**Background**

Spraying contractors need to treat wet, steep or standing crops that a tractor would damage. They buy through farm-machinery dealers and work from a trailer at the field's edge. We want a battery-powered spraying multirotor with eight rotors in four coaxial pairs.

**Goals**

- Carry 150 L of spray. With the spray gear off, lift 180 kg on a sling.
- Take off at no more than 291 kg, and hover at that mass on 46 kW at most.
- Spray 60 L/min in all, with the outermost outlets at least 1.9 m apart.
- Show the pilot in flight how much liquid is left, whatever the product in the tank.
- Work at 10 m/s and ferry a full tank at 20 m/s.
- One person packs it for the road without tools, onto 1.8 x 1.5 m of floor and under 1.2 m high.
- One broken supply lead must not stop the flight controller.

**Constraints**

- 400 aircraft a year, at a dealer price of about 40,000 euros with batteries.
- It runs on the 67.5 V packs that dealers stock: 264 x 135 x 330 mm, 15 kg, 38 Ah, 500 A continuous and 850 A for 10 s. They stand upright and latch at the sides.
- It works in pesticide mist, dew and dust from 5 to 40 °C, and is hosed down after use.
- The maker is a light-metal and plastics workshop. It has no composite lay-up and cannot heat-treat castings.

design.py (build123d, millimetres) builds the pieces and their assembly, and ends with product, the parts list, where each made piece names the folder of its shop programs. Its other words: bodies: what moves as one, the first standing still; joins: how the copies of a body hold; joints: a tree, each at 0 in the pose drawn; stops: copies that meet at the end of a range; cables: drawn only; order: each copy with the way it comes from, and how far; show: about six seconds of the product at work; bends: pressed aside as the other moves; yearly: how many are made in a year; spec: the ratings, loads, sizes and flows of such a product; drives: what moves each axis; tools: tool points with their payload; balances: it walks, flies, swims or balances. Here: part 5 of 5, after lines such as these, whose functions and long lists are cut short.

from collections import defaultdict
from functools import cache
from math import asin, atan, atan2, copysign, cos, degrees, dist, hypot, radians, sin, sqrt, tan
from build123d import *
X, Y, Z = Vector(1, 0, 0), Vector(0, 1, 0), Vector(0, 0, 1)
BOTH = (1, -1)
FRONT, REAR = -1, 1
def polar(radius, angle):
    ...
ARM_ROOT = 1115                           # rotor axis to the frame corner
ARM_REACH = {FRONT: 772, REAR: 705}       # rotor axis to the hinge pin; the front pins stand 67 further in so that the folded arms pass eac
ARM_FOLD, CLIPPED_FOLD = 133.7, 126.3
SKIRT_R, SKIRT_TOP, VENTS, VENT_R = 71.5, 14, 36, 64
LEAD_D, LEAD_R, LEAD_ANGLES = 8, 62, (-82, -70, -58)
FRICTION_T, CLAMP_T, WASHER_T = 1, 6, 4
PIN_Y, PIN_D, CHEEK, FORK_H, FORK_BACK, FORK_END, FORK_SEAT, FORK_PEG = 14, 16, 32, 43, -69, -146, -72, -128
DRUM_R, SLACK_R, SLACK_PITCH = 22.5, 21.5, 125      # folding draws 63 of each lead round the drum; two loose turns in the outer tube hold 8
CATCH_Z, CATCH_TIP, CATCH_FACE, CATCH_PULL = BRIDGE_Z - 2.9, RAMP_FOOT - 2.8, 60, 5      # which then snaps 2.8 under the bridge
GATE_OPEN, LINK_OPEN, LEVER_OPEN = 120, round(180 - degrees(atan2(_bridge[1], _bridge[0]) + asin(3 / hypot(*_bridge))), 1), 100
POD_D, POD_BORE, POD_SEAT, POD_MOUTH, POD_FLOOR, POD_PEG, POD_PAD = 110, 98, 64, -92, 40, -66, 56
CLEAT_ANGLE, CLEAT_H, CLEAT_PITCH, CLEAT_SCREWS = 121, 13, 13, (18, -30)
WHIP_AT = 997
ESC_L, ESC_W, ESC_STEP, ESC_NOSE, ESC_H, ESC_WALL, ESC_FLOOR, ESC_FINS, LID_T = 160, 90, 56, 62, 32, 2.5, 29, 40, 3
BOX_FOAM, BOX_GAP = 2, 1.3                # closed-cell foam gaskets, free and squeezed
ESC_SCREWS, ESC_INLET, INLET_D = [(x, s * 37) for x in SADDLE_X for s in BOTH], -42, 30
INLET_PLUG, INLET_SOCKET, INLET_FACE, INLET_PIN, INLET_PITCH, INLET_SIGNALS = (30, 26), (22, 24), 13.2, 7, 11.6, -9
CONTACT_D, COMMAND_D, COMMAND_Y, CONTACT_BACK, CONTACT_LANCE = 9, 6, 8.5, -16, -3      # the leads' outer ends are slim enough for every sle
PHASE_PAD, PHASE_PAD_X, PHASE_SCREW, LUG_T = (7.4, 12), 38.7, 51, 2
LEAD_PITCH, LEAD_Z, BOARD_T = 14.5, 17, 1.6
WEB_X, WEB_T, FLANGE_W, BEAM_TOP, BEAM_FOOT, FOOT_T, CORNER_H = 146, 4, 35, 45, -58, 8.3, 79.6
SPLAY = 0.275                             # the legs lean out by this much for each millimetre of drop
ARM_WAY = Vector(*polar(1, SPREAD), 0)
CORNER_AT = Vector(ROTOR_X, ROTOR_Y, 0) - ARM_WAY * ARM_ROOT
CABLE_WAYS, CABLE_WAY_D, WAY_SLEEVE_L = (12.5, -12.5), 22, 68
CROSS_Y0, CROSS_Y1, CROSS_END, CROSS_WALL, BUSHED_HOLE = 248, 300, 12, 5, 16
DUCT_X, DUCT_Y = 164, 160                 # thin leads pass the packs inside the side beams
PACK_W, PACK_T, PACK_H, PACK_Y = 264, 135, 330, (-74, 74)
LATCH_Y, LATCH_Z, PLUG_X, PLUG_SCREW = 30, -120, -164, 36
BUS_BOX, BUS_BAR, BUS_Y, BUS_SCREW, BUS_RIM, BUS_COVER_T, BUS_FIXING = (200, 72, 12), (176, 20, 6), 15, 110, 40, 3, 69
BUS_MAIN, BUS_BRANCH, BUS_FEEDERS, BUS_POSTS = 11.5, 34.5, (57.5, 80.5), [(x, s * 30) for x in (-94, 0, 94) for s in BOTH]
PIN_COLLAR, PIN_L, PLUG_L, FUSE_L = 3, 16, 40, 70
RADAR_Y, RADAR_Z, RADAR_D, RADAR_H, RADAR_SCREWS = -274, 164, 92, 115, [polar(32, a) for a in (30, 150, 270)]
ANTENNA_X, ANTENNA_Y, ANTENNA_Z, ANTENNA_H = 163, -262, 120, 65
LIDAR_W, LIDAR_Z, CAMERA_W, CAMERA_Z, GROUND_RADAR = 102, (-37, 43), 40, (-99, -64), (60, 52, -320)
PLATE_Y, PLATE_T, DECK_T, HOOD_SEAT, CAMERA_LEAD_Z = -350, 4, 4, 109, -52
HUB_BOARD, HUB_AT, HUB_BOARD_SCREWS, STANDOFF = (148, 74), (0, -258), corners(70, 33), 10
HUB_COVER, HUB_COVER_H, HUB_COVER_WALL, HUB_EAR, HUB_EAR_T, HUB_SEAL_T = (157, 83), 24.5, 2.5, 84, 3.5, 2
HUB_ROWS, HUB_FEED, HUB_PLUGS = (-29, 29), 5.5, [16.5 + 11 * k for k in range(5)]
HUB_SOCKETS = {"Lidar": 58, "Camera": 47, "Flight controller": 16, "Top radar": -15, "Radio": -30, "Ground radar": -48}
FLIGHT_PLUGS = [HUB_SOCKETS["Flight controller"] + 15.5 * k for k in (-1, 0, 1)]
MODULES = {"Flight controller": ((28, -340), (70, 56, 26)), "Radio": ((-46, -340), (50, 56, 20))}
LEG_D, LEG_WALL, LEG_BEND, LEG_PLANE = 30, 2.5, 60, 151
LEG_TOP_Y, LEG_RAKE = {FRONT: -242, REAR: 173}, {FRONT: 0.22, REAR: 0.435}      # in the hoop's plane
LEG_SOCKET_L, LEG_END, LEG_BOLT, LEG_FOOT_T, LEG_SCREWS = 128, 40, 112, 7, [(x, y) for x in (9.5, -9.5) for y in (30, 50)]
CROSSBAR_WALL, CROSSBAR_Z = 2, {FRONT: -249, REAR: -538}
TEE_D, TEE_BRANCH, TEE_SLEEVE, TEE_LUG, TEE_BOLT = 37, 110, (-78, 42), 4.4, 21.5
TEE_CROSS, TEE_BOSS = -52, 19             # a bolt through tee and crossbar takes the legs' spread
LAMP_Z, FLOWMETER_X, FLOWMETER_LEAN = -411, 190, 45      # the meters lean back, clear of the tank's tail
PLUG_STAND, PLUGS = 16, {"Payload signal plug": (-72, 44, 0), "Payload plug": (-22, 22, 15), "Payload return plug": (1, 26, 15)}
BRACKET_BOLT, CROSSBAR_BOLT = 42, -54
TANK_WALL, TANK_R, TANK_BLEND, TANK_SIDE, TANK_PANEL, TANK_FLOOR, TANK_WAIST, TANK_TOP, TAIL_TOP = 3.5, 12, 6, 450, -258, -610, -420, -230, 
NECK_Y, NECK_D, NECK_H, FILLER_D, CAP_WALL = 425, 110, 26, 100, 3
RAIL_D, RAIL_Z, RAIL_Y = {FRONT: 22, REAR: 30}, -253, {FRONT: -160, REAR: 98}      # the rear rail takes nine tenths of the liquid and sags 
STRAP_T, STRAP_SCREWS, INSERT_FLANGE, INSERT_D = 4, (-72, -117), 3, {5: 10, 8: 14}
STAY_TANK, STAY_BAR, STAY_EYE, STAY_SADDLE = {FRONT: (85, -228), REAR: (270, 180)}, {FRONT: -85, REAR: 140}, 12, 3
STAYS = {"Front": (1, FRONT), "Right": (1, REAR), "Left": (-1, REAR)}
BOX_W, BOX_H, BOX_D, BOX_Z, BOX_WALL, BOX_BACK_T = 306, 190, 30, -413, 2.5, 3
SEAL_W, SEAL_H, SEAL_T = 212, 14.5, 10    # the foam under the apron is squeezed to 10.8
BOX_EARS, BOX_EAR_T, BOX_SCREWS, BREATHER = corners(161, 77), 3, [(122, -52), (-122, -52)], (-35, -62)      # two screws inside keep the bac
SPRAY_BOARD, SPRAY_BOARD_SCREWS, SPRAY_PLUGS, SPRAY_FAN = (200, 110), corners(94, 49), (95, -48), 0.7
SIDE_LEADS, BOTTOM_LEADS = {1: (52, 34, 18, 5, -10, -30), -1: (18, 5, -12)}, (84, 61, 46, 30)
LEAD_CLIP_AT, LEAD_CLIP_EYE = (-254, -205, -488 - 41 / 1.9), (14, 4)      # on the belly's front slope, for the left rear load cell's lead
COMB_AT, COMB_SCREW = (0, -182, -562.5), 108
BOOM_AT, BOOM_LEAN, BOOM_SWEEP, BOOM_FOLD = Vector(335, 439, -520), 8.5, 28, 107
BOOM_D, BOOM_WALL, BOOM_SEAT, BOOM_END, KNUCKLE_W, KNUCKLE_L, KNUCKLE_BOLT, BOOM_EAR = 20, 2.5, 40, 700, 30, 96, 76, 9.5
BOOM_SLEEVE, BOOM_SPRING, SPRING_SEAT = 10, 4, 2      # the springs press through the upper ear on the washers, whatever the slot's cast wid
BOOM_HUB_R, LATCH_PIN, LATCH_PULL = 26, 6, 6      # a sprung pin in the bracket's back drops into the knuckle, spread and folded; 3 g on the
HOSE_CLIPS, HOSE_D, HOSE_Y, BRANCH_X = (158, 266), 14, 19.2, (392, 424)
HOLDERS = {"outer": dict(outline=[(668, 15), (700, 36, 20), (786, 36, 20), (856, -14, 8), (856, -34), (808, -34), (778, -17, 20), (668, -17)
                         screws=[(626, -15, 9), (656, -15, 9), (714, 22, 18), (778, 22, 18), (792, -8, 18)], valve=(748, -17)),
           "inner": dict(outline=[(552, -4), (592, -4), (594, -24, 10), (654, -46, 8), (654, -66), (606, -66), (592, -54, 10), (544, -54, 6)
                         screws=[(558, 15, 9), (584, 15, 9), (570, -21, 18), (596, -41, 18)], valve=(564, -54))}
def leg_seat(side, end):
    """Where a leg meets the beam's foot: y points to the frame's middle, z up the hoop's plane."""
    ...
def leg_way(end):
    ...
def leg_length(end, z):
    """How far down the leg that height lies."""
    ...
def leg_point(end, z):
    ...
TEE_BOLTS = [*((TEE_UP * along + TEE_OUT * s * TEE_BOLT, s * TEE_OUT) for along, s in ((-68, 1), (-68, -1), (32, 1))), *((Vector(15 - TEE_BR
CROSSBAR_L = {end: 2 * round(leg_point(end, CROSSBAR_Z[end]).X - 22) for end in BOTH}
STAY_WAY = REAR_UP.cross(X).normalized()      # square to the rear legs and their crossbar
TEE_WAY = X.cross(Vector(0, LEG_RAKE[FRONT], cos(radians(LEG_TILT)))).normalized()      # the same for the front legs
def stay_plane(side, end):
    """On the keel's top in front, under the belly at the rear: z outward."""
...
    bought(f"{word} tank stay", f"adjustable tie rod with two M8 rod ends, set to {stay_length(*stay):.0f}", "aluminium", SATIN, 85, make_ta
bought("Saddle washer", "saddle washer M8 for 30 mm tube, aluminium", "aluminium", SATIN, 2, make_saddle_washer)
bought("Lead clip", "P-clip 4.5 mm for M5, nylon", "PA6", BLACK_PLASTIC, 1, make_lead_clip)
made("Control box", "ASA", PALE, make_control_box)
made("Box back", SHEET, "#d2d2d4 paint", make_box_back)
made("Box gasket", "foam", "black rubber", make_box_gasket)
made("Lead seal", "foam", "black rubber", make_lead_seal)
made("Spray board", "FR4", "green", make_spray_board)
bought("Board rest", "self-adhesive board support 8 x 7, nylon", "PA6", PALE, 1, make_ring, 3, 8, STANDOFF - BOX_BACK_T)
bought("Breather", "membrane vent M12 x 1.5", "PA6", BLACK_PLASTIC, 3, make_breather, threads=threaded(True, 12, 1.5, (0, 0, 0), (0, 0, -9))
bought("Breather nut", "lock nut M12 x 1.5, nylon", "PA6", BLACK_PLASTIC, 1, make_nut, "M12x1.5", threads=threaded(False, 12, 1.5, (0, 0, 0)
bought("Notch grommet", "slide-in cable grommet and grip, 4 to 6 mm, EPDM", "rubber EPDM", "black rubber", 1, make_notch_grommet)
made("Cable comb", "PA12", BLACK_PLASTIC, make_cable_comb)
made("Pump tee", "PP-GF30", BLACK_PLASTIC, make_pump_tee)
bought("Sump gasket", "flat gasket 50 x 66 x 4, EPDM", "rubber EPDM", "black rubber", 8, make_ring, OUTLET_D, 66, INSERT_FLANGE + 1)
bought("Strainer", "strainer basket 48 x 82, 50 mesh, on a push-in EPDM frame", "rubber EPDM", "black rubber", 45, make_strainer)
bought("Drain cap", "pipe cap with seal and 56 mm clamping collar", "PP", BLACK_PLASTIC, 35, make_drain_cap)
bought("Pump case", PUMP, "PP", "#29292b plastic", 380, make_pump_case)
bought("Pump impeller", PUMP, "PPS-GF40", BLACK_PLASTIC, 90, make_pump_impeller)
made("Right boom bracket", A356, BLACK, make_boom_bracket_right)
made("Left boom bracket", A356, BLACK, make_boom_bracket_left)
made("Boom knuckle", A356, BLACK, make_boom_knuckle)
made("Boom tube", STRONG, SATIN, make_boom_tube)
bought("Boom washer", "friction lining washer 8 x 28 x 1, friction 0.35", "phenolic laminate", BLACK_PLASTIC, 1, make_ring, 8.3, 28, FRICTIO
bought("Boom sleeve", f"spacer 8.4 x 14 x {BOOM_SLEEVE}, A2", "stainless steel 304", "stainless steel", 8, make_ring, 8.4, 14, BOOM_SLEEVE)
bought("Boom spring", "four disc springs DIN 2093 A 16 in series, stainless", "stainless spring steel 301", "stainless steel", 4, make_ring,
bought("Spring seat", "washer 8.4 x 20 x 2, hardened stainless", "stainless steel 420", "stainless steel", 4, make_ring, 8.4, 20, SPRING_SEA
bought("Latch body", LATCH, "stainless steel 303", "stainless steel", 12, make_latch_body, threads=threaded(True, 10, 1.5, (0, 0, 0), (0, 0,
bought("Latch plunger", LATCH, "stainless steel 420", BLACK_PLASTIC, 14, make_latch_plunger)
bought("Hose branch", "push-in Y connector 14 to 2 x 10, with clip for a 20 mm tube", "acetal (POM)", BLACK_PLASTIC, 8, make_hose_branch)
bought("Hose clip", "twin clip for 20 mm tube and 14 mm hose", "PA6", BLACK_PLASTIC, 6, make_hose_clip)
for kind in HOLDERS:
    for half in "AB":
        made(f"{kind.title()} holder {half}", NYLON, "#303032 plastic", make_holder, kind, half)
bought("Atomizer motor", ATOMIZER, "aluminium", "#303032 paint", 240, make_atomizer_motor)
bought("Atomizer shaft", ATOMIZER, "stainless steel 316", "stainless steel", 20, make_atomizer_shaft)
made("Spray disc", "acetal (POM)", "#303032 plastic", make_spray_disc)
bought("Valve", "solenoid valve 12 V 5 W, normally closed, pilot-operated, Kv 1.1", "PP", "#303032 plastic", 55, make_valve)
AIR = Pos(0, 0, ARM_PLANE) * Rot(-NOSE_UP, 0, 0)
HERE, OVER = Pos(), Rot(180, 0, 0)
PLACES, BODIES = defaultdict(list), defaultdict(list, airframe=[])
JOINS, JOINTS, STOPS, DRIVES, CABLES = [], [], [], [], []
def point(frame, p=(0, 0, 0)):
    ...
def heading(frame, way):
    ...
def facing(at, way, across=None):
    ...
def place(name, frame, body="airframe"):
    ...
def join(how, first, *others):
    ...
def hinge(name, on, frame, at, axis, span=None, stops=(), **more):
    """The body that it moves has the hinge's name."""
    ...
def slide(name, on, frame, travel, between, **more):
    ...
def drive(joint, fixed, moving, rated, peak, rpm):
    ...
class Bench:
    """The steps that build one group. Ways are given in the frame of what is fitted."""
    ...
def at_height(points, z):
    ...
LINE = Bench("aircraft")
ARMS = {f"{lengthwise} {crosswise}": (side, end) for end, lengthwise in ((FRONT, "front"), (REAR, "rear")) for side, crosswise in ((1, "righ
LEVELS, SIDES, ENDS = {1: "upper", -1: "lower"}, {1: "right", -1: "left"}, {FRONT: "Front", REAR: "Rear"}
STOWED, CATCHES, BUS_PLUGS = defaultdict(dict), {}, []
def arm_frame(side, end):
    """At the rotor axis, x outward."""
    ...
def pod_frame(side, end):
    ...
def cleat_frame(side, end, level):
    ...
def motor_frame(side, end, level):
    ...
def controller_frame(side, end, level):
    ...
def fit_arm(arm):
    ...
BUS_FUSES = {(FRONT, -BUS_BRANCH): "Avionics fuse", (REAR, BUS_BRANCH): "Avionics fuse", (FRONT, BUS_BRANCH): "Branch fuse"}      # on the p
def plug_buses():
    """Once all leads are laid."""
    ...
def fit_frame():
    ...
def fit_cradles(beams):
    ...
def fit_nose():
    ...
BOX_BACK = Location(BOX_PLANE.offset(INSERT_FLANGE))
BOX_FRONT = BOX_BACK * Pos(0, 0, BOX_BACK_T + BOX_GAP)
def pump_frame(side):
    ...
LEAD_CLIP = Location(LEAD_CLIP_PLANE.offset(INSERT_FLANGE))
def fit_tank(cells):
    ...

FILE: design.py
def shut_control_box(back):
    """From the front, once all its leads are plugged in."""
    front, comb = BOX_BACK * Pos(0, 0, BOX_BACK_T), Location(COMB_PLANE.offset(INSERT_FLANGE))
    LINE.put("Box gasket", front * Pos(0, 0, (BOX_GAP - BOX_FOAM) / 2), Z, 15)
    join("glue", back, LINE.put("Lead seal", front * facing((0, SEAL_T + 1 - BOX_H / 2, 0), -Y, X), Y, 15))
    LINE.several("Notch grommet", [BOX_FRONT * Pos(s * BOX_W / 2, y) * Rot(0, 0, 90 - 90 * s) for s, leads in SIDE_LEADS.items() for y in leads], Z, 12)
    cover, vent = Bench("control box cover"), BOX_FRONT * Pos(*BREATHER, BOX_D + 9)
    cover.put("Control box", BOX_FRONT)
    cover.put("Breather", vent, Z, 12)
    cover.put("Breather nut", vent * Pos(0, 0, -BOX_WALL) * OVER, Z, 12)
    LINE.take(cover, front, Z, 40)
    LINE.fasten("ISO7380 M5x16", BOX_FRONT, at_height(BOX_EARS, BOX_EAR_T))
    LINE.put("Cable comb", comb, Z, 15)
    LINE.fasten("ISO7380 M5x16", comb, [(s * COMB_SCREW, 0, 7) for s in BOTH])


def across(side, p):
    return Vector(side * p.X, p.Y, p.Z)


def tee_frame(side):
    return facing(across(side, leg_point(FRONT, CROSSBAR_Z[FRONT])), TEE_WAY, X)


def lamp_frame(side):
    return leg_seat(side, FRONT) * Pos(leg_way(FRONT) * leg_length(FRONT, LAMP_Z))


def crossbar_frame(end):
    return Pos(across(0, leg_point(end, CROSSBAR_Z[end])))


def meter_frame(side):
    return crossbar_frame(REAR) * Pos(side * FLOWMETER_X, 0) * Rot(-FLOWMETER_LEAN, 0, 0)


PLUG_PLATE = tee_frame(1) * Pos(0, 0, TEE_LUG + PLUG_STAND)


def fit_gear():
    rear, hoops, brackets, backs = Bench("rear crossbar"), {}, {}, {}
    bar = rear.put("Rear crossbar", crossbar_frame(REAR) * Pos(-CROSSBAR_L[REAR] / 2, 0))
    for side in BOTH:
        join("clamp", rear.put("Flowmeter", meter_frame(side), side * X, 120), bar)
    for side in BOTH:
        leg, seats = Bench(f"{SIDES[side]} legs"), {end: leg_seat(side, end) for end in BOTH}
        hoops[side] = leg.put("Landing hoop", Pos(0, -LEG_TOP_Y[REAR]) * seats[REAR] * Rot(0, 0, 180) * facing((0, 0, 0), X, Y))
        lamp, lens = leg.step([place(name, lamp_frame(side)) for name in ("Lamp housing", "Lamp lens")], seats[FRONT], -leg_way(FRONT), 380)
        join("glue", lamp, lens)
        join("clamp", lamp, hoops[side])
        brackets[side] = leg.step([place(f"{SIDES[side].title()} boom bracket", HERE)], seats[REAR], -leg_way(REAR), 580)[0]
        for end, seat in seats.items():
            leg.put(f"{ENDS[end]} leg socket", seat, -leg_way(end), 100)
            out = -side * end * X
            for length in (LEG_BOLT, leg_length(REAR, CROSSBAR_Z[REAR]) - BRACKET_BOLT)[:1 + (end == REAR)]:
                leg.fasten("ISO4762 M6x50", seat, [leg_way(end) * length + out * 21], out)
                leg.fasten("ISO10511 M6", seat, [leg_way(end) * length - out * 21], -out)
        backs[side] = leg.put(f"{SIDES[side].title()} tee back", tee_frame(side) * Rot(0, 180, 0), Z, 40)
        LINE.take(leg, HERE, side * X, 420)
        for seat in seats.values():
            LINE.fasten("ISO4762 M5x16", seat, at_height(LEG_SCREWS, -LEG_FOOT_T), -Z, then=[(side * 60 * SPLAY, 0, -60), side * 400 * X])
        if side > 0:
            LINE.take(rear, HERE, -X, 60)
    stays = [s * (BRACKET_AT.X + CROSSBAR_BOLT) * X for s in BOTH]
    LINE.fasten("ISO4762 M5x50", crossbar_frame(REAR), [p + 20 * STAY_WAY for p in stays], STAY_WAY)
    LINE.fasten("ISO10511 M5", crossbar_frame(REAR), [p - 20 * STAY_WAY for p in stays], -STAY_WAY)

    bar = LINE.put("Front crossbar", crossbar_frame(FRONT) * Pos(-CROSSBAR_L[FRONT] / 2, 0), Plane(tee_frame(1)).z_dir, 50)
    for side in BOTH:
        tee, bolts, word = tee_frame(side), [across(side, at) for at, _ in TEE_BOLTS], SIDES[side].title()
        for half in (backs[side], LINE.put(f"{word} tee front", tee, Z, 20)):
            join("clamp", half, hoops[side], bar)
        LINE.fasten("TAPPING 3.5x16", tee, [p + TEE_LUG * Z for p in (bolts[:2] if side > 0 else bolts)])
        LINE.fasten("ISO4762 M5x45", tee, [(side * TEE_CROSS, 0, TEE_BOSS)])
        LINE.fasten("ISO10511 M5", tee, [(side * TEE_CROSS, 0, -TEE_BOSS)], -Z)
        if side > 0:
            LINE.several("Plug spacer", [tee * Pos(p + TEE_LUG * Z) for p in bolts[2:]], Z, 20)
            plugs = Bench("payload plugs")
            plugs.put("Plug plate", PLUG_PLATE)
            for name, (x, y, angle) in PLUGS.items():
                plugs.put(name, PLUG_PLATE * Pos(x, y, 2) * Rot(0, 0, angle), Z, 15)
            plugs.fasten("ISO7380 M3x6", PLUG_PLATE, at_height(PLUGS.values(), 0), -Z)
            LINE.take(plugs, tee, Z, 30)
            LINE.fasten("TAPPING 3.5x32", PLUG_PLATE, [p + 2 * Z for p in bolts[2:]])
    return brackets


def fit_stays():
    for word, (side, end) in STAYS.items():
        bar, reach = crossbar_frame(end) * Pos(side * STAY_BAR[end], 0), LEG_D / 2 + STAY_SADDLE
        LINE.put("Saddle washer", bar, Z, 6, then=[-60 * Y, -150 * Z] if end == REAR else [-80 * Y])
        LINE.put("Saddle washer", bar * OVER, Z, 6, then=[-150 * Z] if end == REAR else [-80 * Y])
        seat = stay_frame(side, end)
        way, *onward = (side * 16 * X, -28 * Y - 5.5 * Z, -150 * Z) if end == REAR else (-110 * Y,)
        LINE.put(f"{word} tank stay", Location(seat), seat.to_local_coords(seat.origin + way), way.length, then=onward)
        LINE.fasten("ISO4762 M8x60", bar, [(0, 0, -end * reach)], -end * Z)
        LINE.fasten("ISO10511 M8", bar, [(0, 0, end * (reach + STAY_EYE))], end * Z)
        LINE.fasten("ISO4762 M8x25", Location(stay_plane(side, end)), [(0, 0, INSERT_FLANGE + STAY_EYE)])


def boom_frame(side):
    return Pos(across(side, BOOM_AT)) * Rot(0, -side * BOOM_LEAN, 0) * Rot(0, 0, 90 - side * (90 - BOOM_SWEEP))


def atomizer_frame(side, kind):
    x, top = HOLDERS[kind]["motor"]
    return boom_frame(side) * Pos(x, 0, top + 1 - ATOMIZER_L)


def fit_boom(side, bracket):
    name, frame, half = f"{SIDES[side]} boom", boom_frame(side), KNUCKLE_W / 2
    boom = Bench(name + " with atomizers", name)
    knuckle, pole = boom.put("Boom knuckle", frame * (HERE if side > 0 else OVER)), boom.put("Boom tube", frame * Pos(BOOM_SEAT, 0), X, 60)
    join("glue", knuckle, pole)
    boom.fasten("ISO4762 M4x40", frame, [(KNUCKLE_BOLT, 0, half)])
    boom.fasten("ISO10511 M4", frame, [(KNUCKLE_BOLT, 0, -half)], -Z)
    for x in HOSE_CLIPS:
        join("clamp", boom.put("Hose clip", frame * Pos(x, 0) * Rot(0, 0, 90 - 90 * side), side * X, BOOM_END + 15 - x), pole)
    join("clamp", boom.put("Hose branch", frame * (HERE if side > 0 else OVER), X, BOOM_END + 5 - BRANCH_X[0]), pole)
    for kind, size in HOLDERS.items():
        disc, seat = f"{SIDES[side]} {kind} atomizer", atomizer_frame(side, kind)
        back = boom.put(f"{kind.title()} holder B", frame, Y, 30)
        motor, shaft = boom.step([place("Atomizer motor", seat, name), place("Atomizer shaft", seat, disc)], seat, -Y, 40)
        valve = boom.put("Valve", frame * Pos(size["valve"][0], 0, size["valve"][1]), -Y, 30)
        for shell in (back, boom.put(f"{kind.title()} holder A", frame, -Y, 30)):
            join("clamp", shell, pole, motor, valve)
        boom.fasten("TAPPING 3.5x13", frame, [(x, -3, z) for x, z, _ in size["screws"]], -Y)
        boom.put("Spray disc", seat, -Z, 15, disc)
        join("glue", shaft, *boom.fasten("ISO7380 M4x10", seat, [(0, 0, -13)], -Z, disc))      # thread locker, which a spanner undoes
        hinge(disc, name, seat, (0, 0, 20), Z)
        drive(disc, motor, shaft, 0.2, 0.4, 20000)
    LINE.take(boom, frame, Vector(*polar(1, -side * 45), 0), 60)
    washers = LINE.several("Boom washer", [frame * Pos(0, 0, z) for z in (half, -half - FRICTION_T)], Vector(*polar(1, -side * 45), 0), 50)
    top = half + FRICTION_T + BOOM_SLEEVE
    LINE.put("Boom sleeve", frame * Pos(0, 0, half + FRICTION_T), Z, 15)
    for piece, high in (("Spring seat", SPRING_SEAT), ("Boom spring", BOOM_SPRING), ("Spring seat", SPRING_SEAT)):
        LINE.put(piece, frame * Pos(0, 0, top), Z, 10)
        top += high
    LINE.fasten("ISO4762 M8x70", frame, [(0, 0, top)])
    LINE.fasten("ISO10511 M8", frame, [(0, 0, -BRACKET_EARS)], -Z)
    knob, latch = facing(across(side, LATCH_AT), across(side, LATCH_WAY)), f"{name} latch"
    body, pin = LINE.step([place("Latch body", knob), place("Latch plunger", knob, latch)], knob, Z, 20)
    slide(latch, "airframe", knob, LATCH_PULL, [pin, body], holds_by="hand")
    hinge(name, "airframe", frame, (0, 0, 0), -side * Z, [0, BOOM_FOLD], [(angle, [knuckle, bracket]) for angle in (0, BOOM_FOLD)], after={latch: LATCH_PULL}, holds_by=[pin, knuckle])


CRADLES, CELLS = fit_cradles(fit_frame())
TANK, BOX_PLATE = fit_tank(CELLS)
for side, bracket in fit_gear().items():
    fit_boom(side, bracket)
fit_stays()
shut_control_box(BOX_PLATE)
UNFINISHED = [fit_arm(arm) for arm in ARMS]
plug_buses()
fit_nose()
for finish in UNFINISHED:
    finish()
for y in PACK_Y:
    join("snap", LINE.put("Battery pack", Pos(0, y), Z, 340), *CRADLES)      # the bar in its handle frees both latches


# ================================================================ cables and hoses
# Supply rails
#   67.5 V, 680 A in a full-load hover; at full thrust the packs sag to 58 V and give 1620 A. Two fused packs in parallel, by 14 mm leads to the front and rear bus bars, which an 11 mm pair links.
#   Payload, 35 A: its own 50 A fuse at the front plus bar.
#   Avionics, 1 A: two feeds, from the front and from the rear bars, each with its own 5 A fuse there and its own converter on the hub board.
#   12 V, 2 x 3.3 A: either converter alone keeps the flight controller running, through a diode; radio, camera, lidar and radars have fuses of their own.
#   12 V, 3.3 A: converter on the spray board, for valves and flowmeters; 3.3 V from it for the load cells.
# Loads:
#   8 rotor motors, 120 A in the phases in a hover and 250 A peak: each by three 8 mm leads from its controller board; this has a 9 mm pair from a bus bar, two 125 A fuses
#     side by side, and a command lead from the hub board. They run without encoders or brakes.
#   The upper and the lower four controllers have a CAN bus each, at 250 kbit/s; every command lead also carries its own PWM throttle as a back-up.
#   2 pumps (4.4 A) and 4 atomizers (5.9 A), with their own drivers: a fused socket each on the spray board, supply and CAN in one lead.
#   4 valves and 2 lamps: low-side switches on the spray board. 2 flowmeters and 4 load cells: its inputs.
#   The spray board takes plus, minus and CAN through three payload plugs, none of which fits another's socket; a transistor in its minus blocks a reversed supply.
#   Lidar, camera, three radars, radio and flight controller: sealed sockets on the hub board. Two GNSS antennas go to the flight controller, two whips to the radio.
# Grounds: the hub board's converters are isolated, and so are each controller's CAN and PWM inputs. The signal ground meets the power return at the spray board alone,
#   so no load current can take a command lead, whichever minus plug is open. The hub's two feeds have two-pole sockets, which no other lead fits.
# Stop: the pilot's stop command disarms all controllers; one that loses both its CAN and its PWM stops alone. Each pack's switch cuts the supply.

RED, JACKET, LEAD, CLEAR_HOSE = "#b8281c rubber", "black rubber", "#8a8b8e rubber", "#dcdcdc rubber"
FEED_D, BUS_D, SIGNAL_D, PAYLOAD_D = 9, 14, 3.5, 5.5
HUB_TOP, (HUB_FRONT, HUB_REAR) = BEAM_TOP + STANDOFF + BOARD_T + 4, (HUB_AT[1] + y for y in HUB_ROWS)      # the contacts in the hub board's sockets
OVER_HUB, BEHIND_DECK = BEAM_TOP + DECK_T + HUB_COVER_H + 15, -211.3


def on(frame, *points, body="airframe"):
    return [(body, (frame * Pos(Vector(p))).position) for p in points]


def cable(d, finish, *runs, bend=3.3):
    """Straight runs between the points, joined by bends of that many diameters' radius or what there is room for."""
    bodies, points = zip(*(p for run in runs for p in run))
    legs = [b - a for a, b in zip(points, points[1:])]
    wanted = [0, *(bend * d * tan(radians(a.get_angle(b)) / 2) for a, b in zip(legs, legs[1:])), 0]
    room = [min(1, (leg.length - 0.5) / (a + b + 1e-9)) for leg, a, b in zip(legs, wanted, wanted[1:])]
    through = [(bodies[0], points[0], legs[0])]
    for k in range(1, len(legs)):
        reach = wanted[k] * min(room[k - 1:k + 1])
        through += [(bodies[k], points[k] + leg.normalized() * reach * s, leg) for s, leg in ((-1, legs[k - 1]), (1, legs[k]))][:1 + (reach > 0.3)]
    through.append((bodies[-1], points[-1], legs[-1]))
    CABLES.append({"d": d, "finish": finish, "through": [[body, point(HERE, p), heading(HERE, way)] for body, p, way in through]})


def terminal(end, x, pole):
    """Where the lead leaves a bus box's plug; the plus bar is the upper one."""
    length = FUSE_L if pole > 0 and (end, x) in BUS_FUSES else PLUG_L
    return x, end * (CROSS_Y1 - CROSS_WALL - BUS_BOX[2] - BUS_BAR[2] - PIN_COLLAR - 0.5 - length), pole * BUS_Y


def from_hub(x, aside=0):
    """Out of a socket of the rear row, and down behind the deck."""
    down = x + copysign(16, x) + aside
    return [(x, HUB_REAR, HUB_TOP), (x, HUB_REAR, OVER_HUB), (down, BEHIND_DECK, OVER_HUB), (down, BEHIND_DECK, 30)]


def duct(side, u, z):
    """From front to rear through a side beam, clear of the packs; u and z place a lead in the bundle."""
    return [(side * x, y, z) for x, y in ((120, -DUCT_Y - u), (DUCT_X + u, -DUCT_Y - u), (DUCT_X + u, DUCT_Y + u), (120, DUCT_Y + u))]

def wire_arm(arm):
    side, end = ARMS[arm]
    body, frame, reach, hand = f"{arm} arm", arm_frame(side, end), ARM_REACH[end], -side * end
    for level in BOTH:
        box, motor, cleat = controller_frame(side, end, level), motor_frame(side, end, level), cleat_frame(side, end, level)
        for k, angle in zip((1, 0, -1), LEAD_ANGLES):      # phase leads
            row = sum(CLEAT_SCREWS) / 2 + level * k * CLEAT_PITCH
            low = level * row - POD_SEAT
            round_pod = on(pod_frame(side, end), (*polar(LEAD_R + 3, -level * (103 + 7 * k)), row), body=body) if k < 1 else []
            cable(LEAD_D, LEAD, on(box, (PHASE_SCREW + 22, k * LEAD_PITCH, LEAD_Z), (ESC_L / 2 + 9, k * LEAD_PITCH, LEAD_Z), body=body), on(cleat, (row, level * 10, CLEAT_H / 2), (row, -level * 4, CLEAT_H / 2), body=body),
                  round_pod, on(motor, (*polar(LEAD_R + 3, angle), low), (*polar(LEAD_R, angle), -6), (*polar(LEAD_R, angle), SKIRT_TOP), body=body), bend=3.1)

        def trunk(z, row, beside, pin, lane):
            """From the frame's corner through the stub, past the hinge's drum, and by two loose turns to one controller's plug."""
            y, wrap = -hand * (7 + beside), -hand * (DRUM_R - PIN_Y + FEED_D / 2 + 0.2 + beside)
            turns = [(125 + k * SLACK_PITCH / 6 - reach, *polar(SLACK_R, 90 + hand * (90 - 10 * row - 60 * k))) for k in range(13)]
            return [*on(frame, (-ARM_ROOT - 30, -hand * beside, z), (30 - ARM_ROOT, -hand * beside, z), (-reach - 130, y, row), (-reach - 55, y, row), (-reach - 10, wrap, row)),
                    *on(frame, (15 - reach, wrap, row), (45 - reach, y, row), (75 - reach, y, row), *turns, body=body),
                    *on(box, (ESC_INLET - 55, lane, -45.5), (ESC_INLET + pin[0], lane, -45.5), (ESC_INLET + pin[0], pin[1], -21), (ESC_INLET + pin[0], pin[1], CONTACT_BACK), body=body)]

        for pole, finish in ((1, RED), (-1, JACKET)):
            x, z = BUS_FEEDERS[level > 0], pole * (CABLE_WAYS[0] + 4.6 * level)
            corner = CORNER_AT - ARM_WAY * ((CORNER_AT.X - x) / ARM_WAY.X)
            cable(FEED_D, finish, on(HERE, terminal(end, side * x, pole), (side * x, end * corner.Y, z)), trunk(z, pole * (9.2 + 4.6 * level), 0, (pole * INLET_PITCH / 2, 0), 11 + 4.6 * pole))
        way, corner = level * CABLE_WAYS[0], CORNER_AT - ARM_WAY * 95
        alongside = [(side * 90, -190, level * 8), *duct(side, -1.9, level * 1.9), (side * 100, 180, way)] if end == REAR else [(side * 85, -192, way + 2)]
        cable(SIGNAL_D, JACKET, on(HERE, *from_hub(side * HUB_PLUGS[(level > 0) + 2 * (end == REAR)]), *alongside, (side * corner.X, end * corner.Y, way)), trunk(way, level * 9.2, 4.8, (0, COMMAND_Y), 21.5))


def wire_frame():
    for pole, finish in ((1, RED), (-1, JACKET)):
        for end, y in zip((FRONT, REAR), PACK_Y):
            high, x = 72 + 8 * pole, -BUS_MAIN
            cable(BUS_D, finish, on(HERE, (PLUG_X - 8 * pole, y + end * 28, high), (PLUG_X - 8 * pole, end * (168 + 8 * pole), high), (x - 45, end * (168 + 8 * pole), high), (x, end * 170, pole * BUS_Y), terminal(end, x, pole)))
        x, out = BUS_MAIN, WEB_X + WEB_T + 16
        cable(FEED_D + 2, finish, on(HERE, terminal(FRONT, x, pole), (x, -158, pole * BUS_Y), (out, -158, 76 + 6 * pole), (out, 158, 76 + 6 * pole), (x, 158, pole * BUS_Y), terminal(REAR, x, pole)))
        cable(3, finish, on(HERE, *from_hub(-HUB_FEED - pole, 4 - 2 * pole), (-16, -168, pole * BUS_Y + 4), (-BUS_BRANCH, -168, pole * BUS_Y), terminal(FRONT, -BUS_BRANCH, pole)))
        cable(3, finish, on(HERE, *from_hub(HUB_FEED + pole, 2 * pole - 4), (60, -180, pole * 4), *duct(1, 1.8, pole * 1.7), (BUS_BRANCH, 180, pole * BUS_Y), terminal(REAR, BUS_BRANCH, pole)))
    for name, x, start in (("Lidar", 94, [(0, PLATE_Y - PLATE_T, 0), (0, -322, 0), (94, -322, 0)]), ("Camera", 102, [(0, -366, CAMERA_Z[1]), (0, -366, CAMERA_LEAD_Z), (0, -326, CAMERA_LEAD_Z), (102, -322, -40)]),
                           ("Ground radar", -94, [(-20, -322, -76), (-20, -322, -20), (-94, -322, 0)])):
        cable(SIGNAL_D, JACKET, on(HERE, *start, (x, -322, 88), (HUB_SOCKETS[name], HUB_FRONT, 92), (HUB_SOCKETS[name], HUB_FRONT, HUB_TOP)))
    cable(SIGNAL_D + 1, JACKET, on(HERE, (0, RADAR_Y, RADAR_Z + 2), (0, RADAR_Y, 130), (HUB_SOCKETS["Top radar"], HUB_FRONT, 95), (HUB_SOCKETS["Top radar"], HUB_FRONT, HUB_TOP)))
    for name, ((_, y), (_, _, high)) in MODULES.items():
        for plug in FLIGHT_PLUGS if name == "Flight controller" else [HUB_SOCKETS[name]]:
            cable(SIGNAL_D, JACKET, on(HERE, (plug, y + 12, BEAM_TOP + DECK_T + high), (plug, y + 12, 96), (plug, HUB_FRONT, 96), (plug, HUB_FRONT, HUB_TOP)))
    for side in BOTH:
        cable(3, JACKET, on(HERE, (side * ANTENNA_X, ANTENNA_Y, ANTENNA_Z - 10), (side * ANTENNA_X, ANTENNA_Y, 84), (side * 110, -300, 92), (28 + side * 22, -345, 98), (28 + side * 22, -345, BEAM_TOP + DECK_T + 26)))
        cable(3, JACKET, on(arm_frame(side, FRONT), (-WHIP_AT - 14, 0, -44), (-WHIP_AT - 26, 0, -48), (-ARM_ROOT + 40, 0, -48)),
              on(HERE, (side * 165, -325, -46), (side * 96, -329, -42), (side * 96, -329, 80), (-46 + side * 14, -355, 90), (-46 + side * 14, -355, BEAM_TOP + DECK_T + 20)))
    cable(SIGNAL_D, JACKET, on(HERE, *from_hub(-HUB_PLUGS[-1]), (-100, -190, 0), *duct(-1, 1.9, 0), (-90, 175, -56), (0, CROSS_Y1 - 20, -56), (0, CROSS_Y1 + 11, -56), (0, CROSS_Y1 + 11, -34)))


def wire_payload():
    box, board = BOX_FRONT, STANDOFF - BOX_BACK_T - BOX_GAP + BOARD_T + 3
    out = lambda side, y, far=22: on(box, (side * SPRAY_PLUGS[0], SPRAY_FAN * y, board), (side * 118, 0.85 * y, board), (side * 138, y, 4), (side * (BOX_W / 2 + far), y, 4))
    sources = (from_hub(HUB_PLUGS[-1], 20), [terminal(FRONT, BUS_BRANCH, 1), (BUS_BRANCH, -178, BUS_Y), (55, -178, -50)], [terminal(FRONT, BUS_BRANCH, -1), (BUS_BRANCH, -200, -BUS_Y)])
    for (x, y, angle), row, source, far, d in zip(PLUGS.values(), SIDE_LEADS[1], sources, (30, 48, 60), (SIGNAL_D, PAYLOAD_D, PAYLOAD_D)):
        plug = PLUG_PLATE * Pos(x, y, 13) * Rot(0, 0, angle)
        cable(d, JACKET, on(HERE, *source, (100, -225, -110)), on(plug, (0, 66, 0), (0, 34, 0)))
        cable(PAYLOAD_D, JACKET, on(plug, (0, -62, 0), (0, -76, 0), *([(-24 - 20 * (x > 0), -112, -4)] if angle else [])), out(1, row, far)[::-1])
    for side, (lamp, cell, down) in ((1, SIDE_LEADS[1][3:]), (-1, SIDE_LEADS[-1])):
        cable(PAYLOAD_D, JACKET, out(side, lamp, 44), on(lamp_frame(side), (-side * 23, 10, -6), (-side * 23, -27, -6)))
        cable(4, JACKET, out(side, cell, 52), on(HERE, (side * 200, -256, -340), (side * 186, -254, -272), (side * 186, RAIL_Y[FRONT] - 40, -200), (side * 186, RAIL_Y[FRONT], -135), (side * (WEB_X + 20), RAIL_Y[FRONT], -135)))
        cable(4, JACKET, out(side, down, 26), on(HERE, (side * 222, -280, -455), (side * 240, -256, -492)), on(Pos(-(1 + side) * (LEAD_CLIP_AT[0] + LEAD_CLIP_EYE[0]), 0) * LEAD_CLIP, *((LEAD_CLIP_EYE[0], y, LEAD_CLIP_EYE[1]) for y in (16, -16))),
              on(HERE, (side * 240, -130, -558), (side * 250, 62, -558), (side * 302, 170, -540), (side * 302, 275, -516), (side * 305, 328, -430), (side * 280, 270, -280), (side * 250, 225, -212),
                 (side * 200, RAIL_Y[REAR], -135), (side * (WEB_X + 20), RAIL_Y[REAR], -135)))
    comb = Location(COMB_PLANE.offset(INSERT_FLANGE))

    def under(x):
        """Out under the apron, through the comb, to the edge of the sump."""
        return [*on(box, (x, SPRAY_PLUGS[1], board), (x, -64, board), (x, -80, 4), (x, -116, 4)), *on(comb, (x, 40, 1), (x, -40, 1)), *on(HERE, (x, -108, TANK_FLOOR - 5))]

    for side in BOTH:
        pump, meter, *booms = (side * x for x in BOTTOM_LEADS)
        frame, body, low = boom_frame(side), f"{SIDES[side]} boom", TANK_FLOOR - 5
        cable(PAYLOAD_D, JACKET, under(pump), on(HERE, (side * 110, -40, low)), on(pump_frame(side), (side * -20, -30, 124), (side * -12, 12, 124), (side * -12, 12, 100)))
        behind = lambda k: on(HERE, (side * (64 + 7 * k), -40, low), (side * (64 + 7 * k), 104, low), (side * (110 + 7 * k), 300, -532 - 6 * k))
        cable(4, JACKET, under(meter), behind(0), on(HERE, (side * 150, 400, -568)), on(meter_frame(side), (0, 55, 44), (0, 20, 44)))
        for k, (x, (kind, size)) in enumerate(zip(booms, HOLDERS.items()), 1):
            y, z, (valve, drop) = side * (16 - 5 * k), -11 - 3.5 * k, size["valve"]
            cable(PAYLOAD_D, JACKET, under(x), behind(k), on(HERE, (side * (150 + 7 * k), 400, -562), (side * (190 + 7 * k), 455, -556), (side * 300, 510 + 6 * k, -536 - 2 * k)),
                  on(frame, (85, side * (36 - 6 * k), z - 3), (135, y, z), (470, y, z), (520, side * 28, z), (valve - 10, side * 32, drop - 2), (size["motor"][0] - 48, side * 38, size["motor"][1] - 42), body=body),
                  on(atomizer_frame(side, kind), (-20, side * 17, 23), body=body))
            cable(3, JACKET, on(frame, *([(470, y, z)] if kind == "inner" else [(520, side * 28, z), (650, side * 30, z)]), (valve - 62, 0, drop - 12), (valve - 38, 0, drop - 12), body=body))
            cable(10, CLEAR_HOSE, on(frame, (valve + 24, 0, drop - 16), body=body), on(atomizer_frame(side, kind), (-34, 0, 16), body=body))
            feed = [(BRANCH_X[1] - 10, side * HOSE_Y, 16.5 - 11 * k), (BRANCH_X[1] + 25, side * HOSE_Y, 16.5 - 11 * k), (valve - 70, side * (HOSE_Y + 16), 8 - 8 * k), (valve + 2, side * 52, drop - 12), (valve + 2, side * 11, drop - 12)]
            cable(10, JACKET, on(frame, *feed, body=body))
        meter = meter_frame(side) * Pos(0, 0, 49)
        cable(HOSE_D, JACKET, on(pump_frame(side), (0, 52, 23), (0, 90, 23)), on(HERE, (side * 50, 220, -575)), on(meter, (-side * 130, -12, 4), (-side * 46, 0, 0)))
        cable(HOSE_D, JACKET, on(meter, (side * 46, 0, 0), (side * 78, 0, 0)), on(HERE, (side * 305, 520, -492)), on(frame, (95, side * 34, 0), (135, side * HOSE_Y, 0), (BRANCH_X[0] + 12, side * HOSE_Y, 0), body=body))


for arm in ARMS:
    wire_arm(arm)
wire_frame()
wire_payload()


def copies(name):
    make, sizes = SHAPES[name]
    shape = make(*sizes)
    return [AIR * frame * shape for frame in PLACES[name]]


if __name__ == "__main__":
    assembly = Compound(children=[
        *copies("Motor base"),  # Motor base
        *copies("Bell"),  # Bell
        *copies("Rotor can"),  # Rotor can
        *copies("Motor shaft"),  # Motor shaft
        *copies("Cooling cover"),  # Cooling cover
        *copies("Propeller hub"),  # Propeller hub
        *copies("Clamp plate"),  # Clamp plate
        *copies("Blade CW"),  # Blade CW
        *copies("Blade CCW"),  # Blade CCW
        *copies("Spar CW"),  # Spar CW
        *copies("Spar CCW"),  # Spar CCW
        *copies("Stator"),  # Stator
        *copies("Magnet ring"),  # Magnet ring
        *copies("Bearing outer ring"),  # Bearing outer ring
        *copies("Bearing inner ring"),  # Bearing inner ring
        *copies("Bearing spacer"),  # Bearing spacer
        *copies("Bearing spring"),  # Bearing spring
        *copies("Bearing circlip"),  # Bearing circlip
        *copies("Blade bush"),  # Blade bush
        *copies("Blade washer"),  # Blade washer
        *copies("Blade sleeve"),  # Blade sleeve
        *copies("Blade spring"),  # Blade spring
        *copies("Washer M10"),  # Washer M10
        *copies("Arm socket"),  # Arm socket
        *copies("Front stub tube"),  # Front stub tube
        *copies("Front arm tube"),  # Front arm tube
        *copies("Front leg socket"),  # Front leg socket
        *copies("Front crossbar"),  # Front crossbar
        *copies("Front tank rail"),  # Front tank rail
        *copies("Rear stub tube"),  # Rear stub tube
        *copies("Rear arm tube"),  # Rear arm tube
        *copies("Rear leg socket"),  # Rear leg socket
        *copies("Rear crossbar"),  # Rear crossbar
        *copies("Rear tank rail"),  # Rear tank rail
        *copies("Hinge fork"),  # Hinge fork
        *copies("Hinge tongue"),  # Hinge tongue
        *copies("Hinge pin"),  # Hinge pin
        *copies("Washer M12"),  # Washer M12
        *copies("Lock gate"),  # Lock gate
        *copies("Lock lever"),  # Lock lever
        *copies("Hinge bush"),  # Hinge bush
        *copies("Lock link"),  # Lock link
        *copies("Cam barrel"),  # Cam barrel
        *copies("Lock spring"),  # Lock spring
        *copies("Cam rest"),  # Cam rest
        *copies("Catch body"),  # Catch body
        *copies("Catch plunger"),  # Catch plunger
        *copies("Lock pin"),  # Lock pin
        *copies("Socket dowel"),  # Socket dowel
        *copies("Pod A"),  # Pod A
        *copies("Pod B"),  # Pod B
        *copies("Arm clip"),  # Arm clip
        *copies("Clip liner"),  # Clip liner
        *copies("Saddle"),  # Saddle
        *copies("Controller case"),  # Controller case
        *copies("Controller lid"),  # Controller lid
        *copies("Terminal hatch"),  # Terminal hatch
        *copies("Lid gasket"),  # Lid gasket
        *copies("Hatch gasket"),  # Hatch gasket
        *copies("Controller board"),  # Controller board
        *copies("Thermal pad"),  # Thermal pad
        *copies("Lead grommet"),  # Lead grommet
        *copies("Inlet grommet"),  # Inlet grommet
        *copies("Inlet plug"),  # Inlet plug
        *copies("Inlet contact"),  # Inlet contact
        *copies("Command insert"),  # Command insert
        *copies("Inlet socket"),  # Inlet socket
        *copies("Phase block"),  # Phase block
        *copies("Cable lug"),  # Cable lug
        *copies("Lead cleat"),  # Lead cleat
        *copies("Whip antenna"),  # Whip antenna
        *copies("Right side beam"),  # Right side beam
        *copies("Right pack cradle"),  # Right pack cradle
        *copies("Left side beam"),  # Left side beam
        *copies("Left pack cradle"),  # Left pack cradle
        *copies("Frame corner"),  # Frame corner
        *copies("Crossbeam"),  # Crossbeam
        *copies("Pack guide"),  # Pack guide
        *copies("Bus box"),  # Bus box
        *copies("Bus bar"),  # Bus bar
        *copies("Bus cover"),  # Bus cover
        *copies("Bus gasket"),  # Bus gasket
        *copies("Feeder pin"),  # Feeder pin
        *copies("Feeder plug"),  # Feeder plug
        *copies("Main pin"),  # Main pin
        *copies("Main plug"),  # Main plug
        *copies("Branch fuse"),  # Branch fuse
        *copies("Avionics fuse"),  # Avionics fuse
        *copies("Battery pack"),  # Battery pack
        *copies("Pack socket"),  # Pack socket
        *copies("Hole bush"),  # Hole bush
        *copies("Way sleeve"),  # Way sleeve
        *copies("Rear radar"),  # Rear radar
        *copies("Nose mask"),  # Nose mask

        *copies("Nose hood"),  # Nose hood
        *copies("Sensor plate"),  # Sensor plate
        *copies("Avionics deck"),  # Avionics deck
        *copies("Hub board"),  # Hub board
        *copies("Hub cover"),  # Hub cover
        *copies("Hub gasket"),  # Hub gasket
        *copies("Hub seal"),  # Hub seal
        *copies("Standoff"),  # Standoff
        *copies("Plate spacer"),  # Plate spacer
        *copies("Hood spacer"),  # Hood spacer
        *copies("Flight controller"),  # Flight controller
        *copies("Radio"),  # Radio
        *copies("Lidar"),  # Lidar
        *copies("Camera"),  # Camera
        *copies("Ground radar"),  # Ground radar
        *copies("Radar housing"),  # Radar housing
        *copies("Radar scanner"),  # Radar scanner
        *copies("RTK antenna"),  # RTK antenna
        *copies("Landing hoop"),  # Landing hoop
        *copies("Right tee front"),  # Right tee front
        *copies("Right tee back"),  # Right tee back
        *copies("Left tee front"),  # Left tee front
        *copies("Left tee back"),  # Left tee back
        *copies("Plug plate"),  # Plug plate
        *copies("Plug spacer"),  # Plug spacer
        *copies("Payload plug"),  # Payload plug
        *copies("Payload return plug"),  # Payload return plug
        *copies("Payload signal plug"),  # Payload signal plug
        *copies("Lamp housing"),  # Lamp housing
        *copies("Lamp lens"),  # Lamp lens
        *copies("Flowmeter"),  # Flowmeter
        *copies("Tank"),  # Tank
        *copies("Filler neck"),  # Filler neck
        *copies("Tank insert M5"),  # Tank insert M5
        *copies("Tank insert M8"),  # Tank insert M8
        *copies("Filler cap"),  # Filler cap
        *copies("Tank vent"),  # Tank vent
        *copies("Tank strap"),  # Tank strap
        *copies("Front tank stay"),  # Front tank stay
        *copies("Right tank stay"),  # Right tank stay
        *copies("Left tank stay"),  # Left tank stay
        *copies("Saddle washer"),  # Saddle washer
        *copies("Lead clip"),  # Lead clip
        *copies("Load cell"),  # Load cell
        *copies("Rear load cell"),  # Rear load cell
        *copies("Control box"),  # Control box
        *copies("Box back"),  # Box back
        *copies("Box gasket"),  # Box gasket
        *copies("Lead seal"),  # Lead seal
        *copies("Spray board"),  # Spray board
        *copies("Board rest"),  # Board rest
        *copies("Breather"),  # Breather
        *copies("Breather nut"),  # Breather nut
        *copies("Notch grommet"),  # Notch grommet
        *copies("Cable comb"),  # Cable comb
        *copies("Pump tee"),  # Pump tee
        *copies("Sump gasket"),  # Sump gasket
        *copies("Strainer"),  # Strainer
        *copies("Drain cap"),  # Drain cap
        *copies("Pump case"),  # Pump case
        *copies("Pump impeller"),  # Pump impeller
        *copies("Right boom bracket"),  # Right boom bracket
        *copies("Left boom bracket"),  # Left boom bracket
        *copies("Boom knuckle"),  # Boom knuckle
        *copies("Boom tube"),  # Boom tube
        *copies("Boom washer"),  # Boom washer
        *copies("Boom sleeve"),  # Boom sleeve
        *copies("Boom spring"),  # Boom spring
        *copies("Spring seat"),  # Spring seat
        *copies("Latch body"),  # Latch body
        *copies("Latch plunger"),  # Latch plunger
        *copies("Hose branch"),  # Hose branch
        *copies("Hose clip"),  # Hose clip
        *copies("Outer holder A"),  # Outer holder A
        *copies("Outer holder B"),  # Outer holder B
        *copies("Inner holder A"),  # Inner holder A
        *copies("Inner holder B"),  # Inner holder B
        *copies("Atomizer motor"),  # Atomizer motor
        *copies("Atomizer shaft"),  # Atomizer shaft
        *copies("Spray disc"),  # Spray disc
        *copies("Valve"),  # Valve
        *copies("Button screw M3x6"),  # Button screw M3x6
        *copies("Button screw M3x8"),  # Button screw M3x8
        *copies("Button screw M3x12"),  # Button screw M3x12
        *copies("Button screw M4x10"),  # Button screw M4x10
        *copies("Button screw M5x8"),  # Button screw M5x8
        *copies("Button screw M5x10"),  # Button screw M5x10
        *copies("Button screw M5x16"),  # Button screw M5x16
        *copies("Button screw M8x16"),  # Button screw M8x16
        *copies("Cap screw M3x6"),  # Cap screw M3x6
        *copies("Cap screw M3x8"),  # Cap screw M3x8
        *copies("Cap screw M4x8"),  # Cap screw M4x8
        *copies("Cap screw M4x10"),  # Cap screw M4x10
        *copies("Cap screw M4x20"),  # Cap screw M4x20
        *copies("Cap screw M4x40"),  # Cap screw M4x40
        *copies("Cap screw M4x45"),  # Cap screw M4x45
        *copies("Cap screw M5x8"),  # Cap screw M5x8
        *copies("Cap screw M5x10"),  # Cap screw M5x10
        *copies("Cap screw M5x12"),  # Cap screw M5x12
        *copies("Cap screw M5x16"),  # Cap screw M5x16
        *copies("Cap screw M5x45"),  # Cap screw M5x45
        *copies("Cap screw M5x50"),  # Cap screw M5x50
        *copies("Cap screw M6x16"),  # Cap screw M6x16
        *copies("Cap screw M6x25"),  # Cap screw M6x25
        *copies("Cap screw M6x50"),  # Cap screw M6x50
        *copies("Cap screw M8x16"),  # Cap screw M8x16
        *copies("Cap screw M8x25"),  # Cap screw M8x25
        *copies("Cap screw M8x70"),  # Cap screw M8x70
        *copies("Cap screw M8x60"),  # Cap screw M8x60
        *copies("Cap screw M8x90"),  # Cap screw M8x90
        *copies("Button screw M10x45"),  # Button screw M10x45
        *copies("Countersunk screw M6x12"),  # Countersunk screw M6x12
        *copies("Lock nut M4"),  # Lock nut M4
        *copies("Lock nut M5"),  # Lock nut M5
        *copies("Lock nut M6"),  # Lock nut M6
        *copies("Lock nut M8"),  # Lock nut M8
        *copies("Tapping screw 3.5x13"),  # Tapping screw 3.5x13
        *copies("Tapping screw 3.5x16"),  # Tapping screw 3.5x16
        *copies("Tapping screw 3.5x32"),  # Tapping screw 3.5x32
        *copies("Thin nut M8"),  # Thin nut M8
        *copies("Thin nut M12"),  # Thin nut M12
        *copies("Thin nut M16x1.5"),  # Thin nut M16x1.5
    ])

SPINNING, SHOW_TURNS = [d["joint"] for d in DRIVES], 4 * 360

product = {
    "name": "Coaxial spraying octocopter, 150 L",
    "yearly": 400,
    "pieces": PIECES,
    "bodies": BODIES,
    "joins": JOINS,
    "joints": JOINTS,
    "stops": STOPS,
    "bends": [[liner, CATCHES[side, -end][1]] for (side, end), (liner, _) in CATCHES.items()],
    "drives": DRIVES,
    "tools": [{"on": TANK, "at": point(HERE, (0, 20, TANK_WAIST)), "payload_kg": 180}],
    "balances": True,
    "cables": CABLES,
    "order": LINE.steps,
    "show": [{"move": {joint: SHOW_TURNS for joint in SPINNING}, "seconds": 3, "steady": True},
             {"move": {f"{arm} catch": CATCH_PULL for arm in ARMS}, "seconds": 0.2},
             {"move": {f"{arm} lever": LEVER_OPEN for arm in ARMS}, "seconds": 0.3},
             {"move": {f"{arm} link": LINK_OPEN for arm in ARMS}, "seconds": 0.3},
             {"move": {**{f"{arm} gate": GATE_OPEN for arm in ARMS}, **{f"{word} boom latch": LATCH_PULL for word in SIDES.values()}}, "seconds": 0.4},
             {"move": {**{f"{arm} {part}": 0 for arm in ARMS for part in ("lever", "link")}, **{f"{word} boom": BOOM_FOLD for word in SIDES.values()}}, "seconds": 0.6},
             {"move": {**{f"{arm} catch": 0 for arm in ARMS}, **{f"{word} boom latch": 0 for word in SIDES.values()},
                       **{name: angle + SHOW_TURNS * (name in SPINNING) for pose in STOWED.values() for name, angle in pose.items()}}, "seconds": 0.8},
             *({"move": {f"{arm} arm": angle for arm, (_, at) in ARMS.items() if at == end}, "seconds": 0.9} for end, angle in ((FRONT, ARM_FOLD), (REAR, CLIPPED_FOLD)))],
    "spec": {"size": [None, None, 1100], "grams": 128000, "volts": 67.5, "watts": 46000,
             "flows": [{"of": "water", "bar": 0.05, "in": point(HERE, (0, NECK_Y, TAIL_TOP + 10)), "out": point(pump_frame(side), (0, 49, 23)), "bore": 10} for side in BOTH]},
}
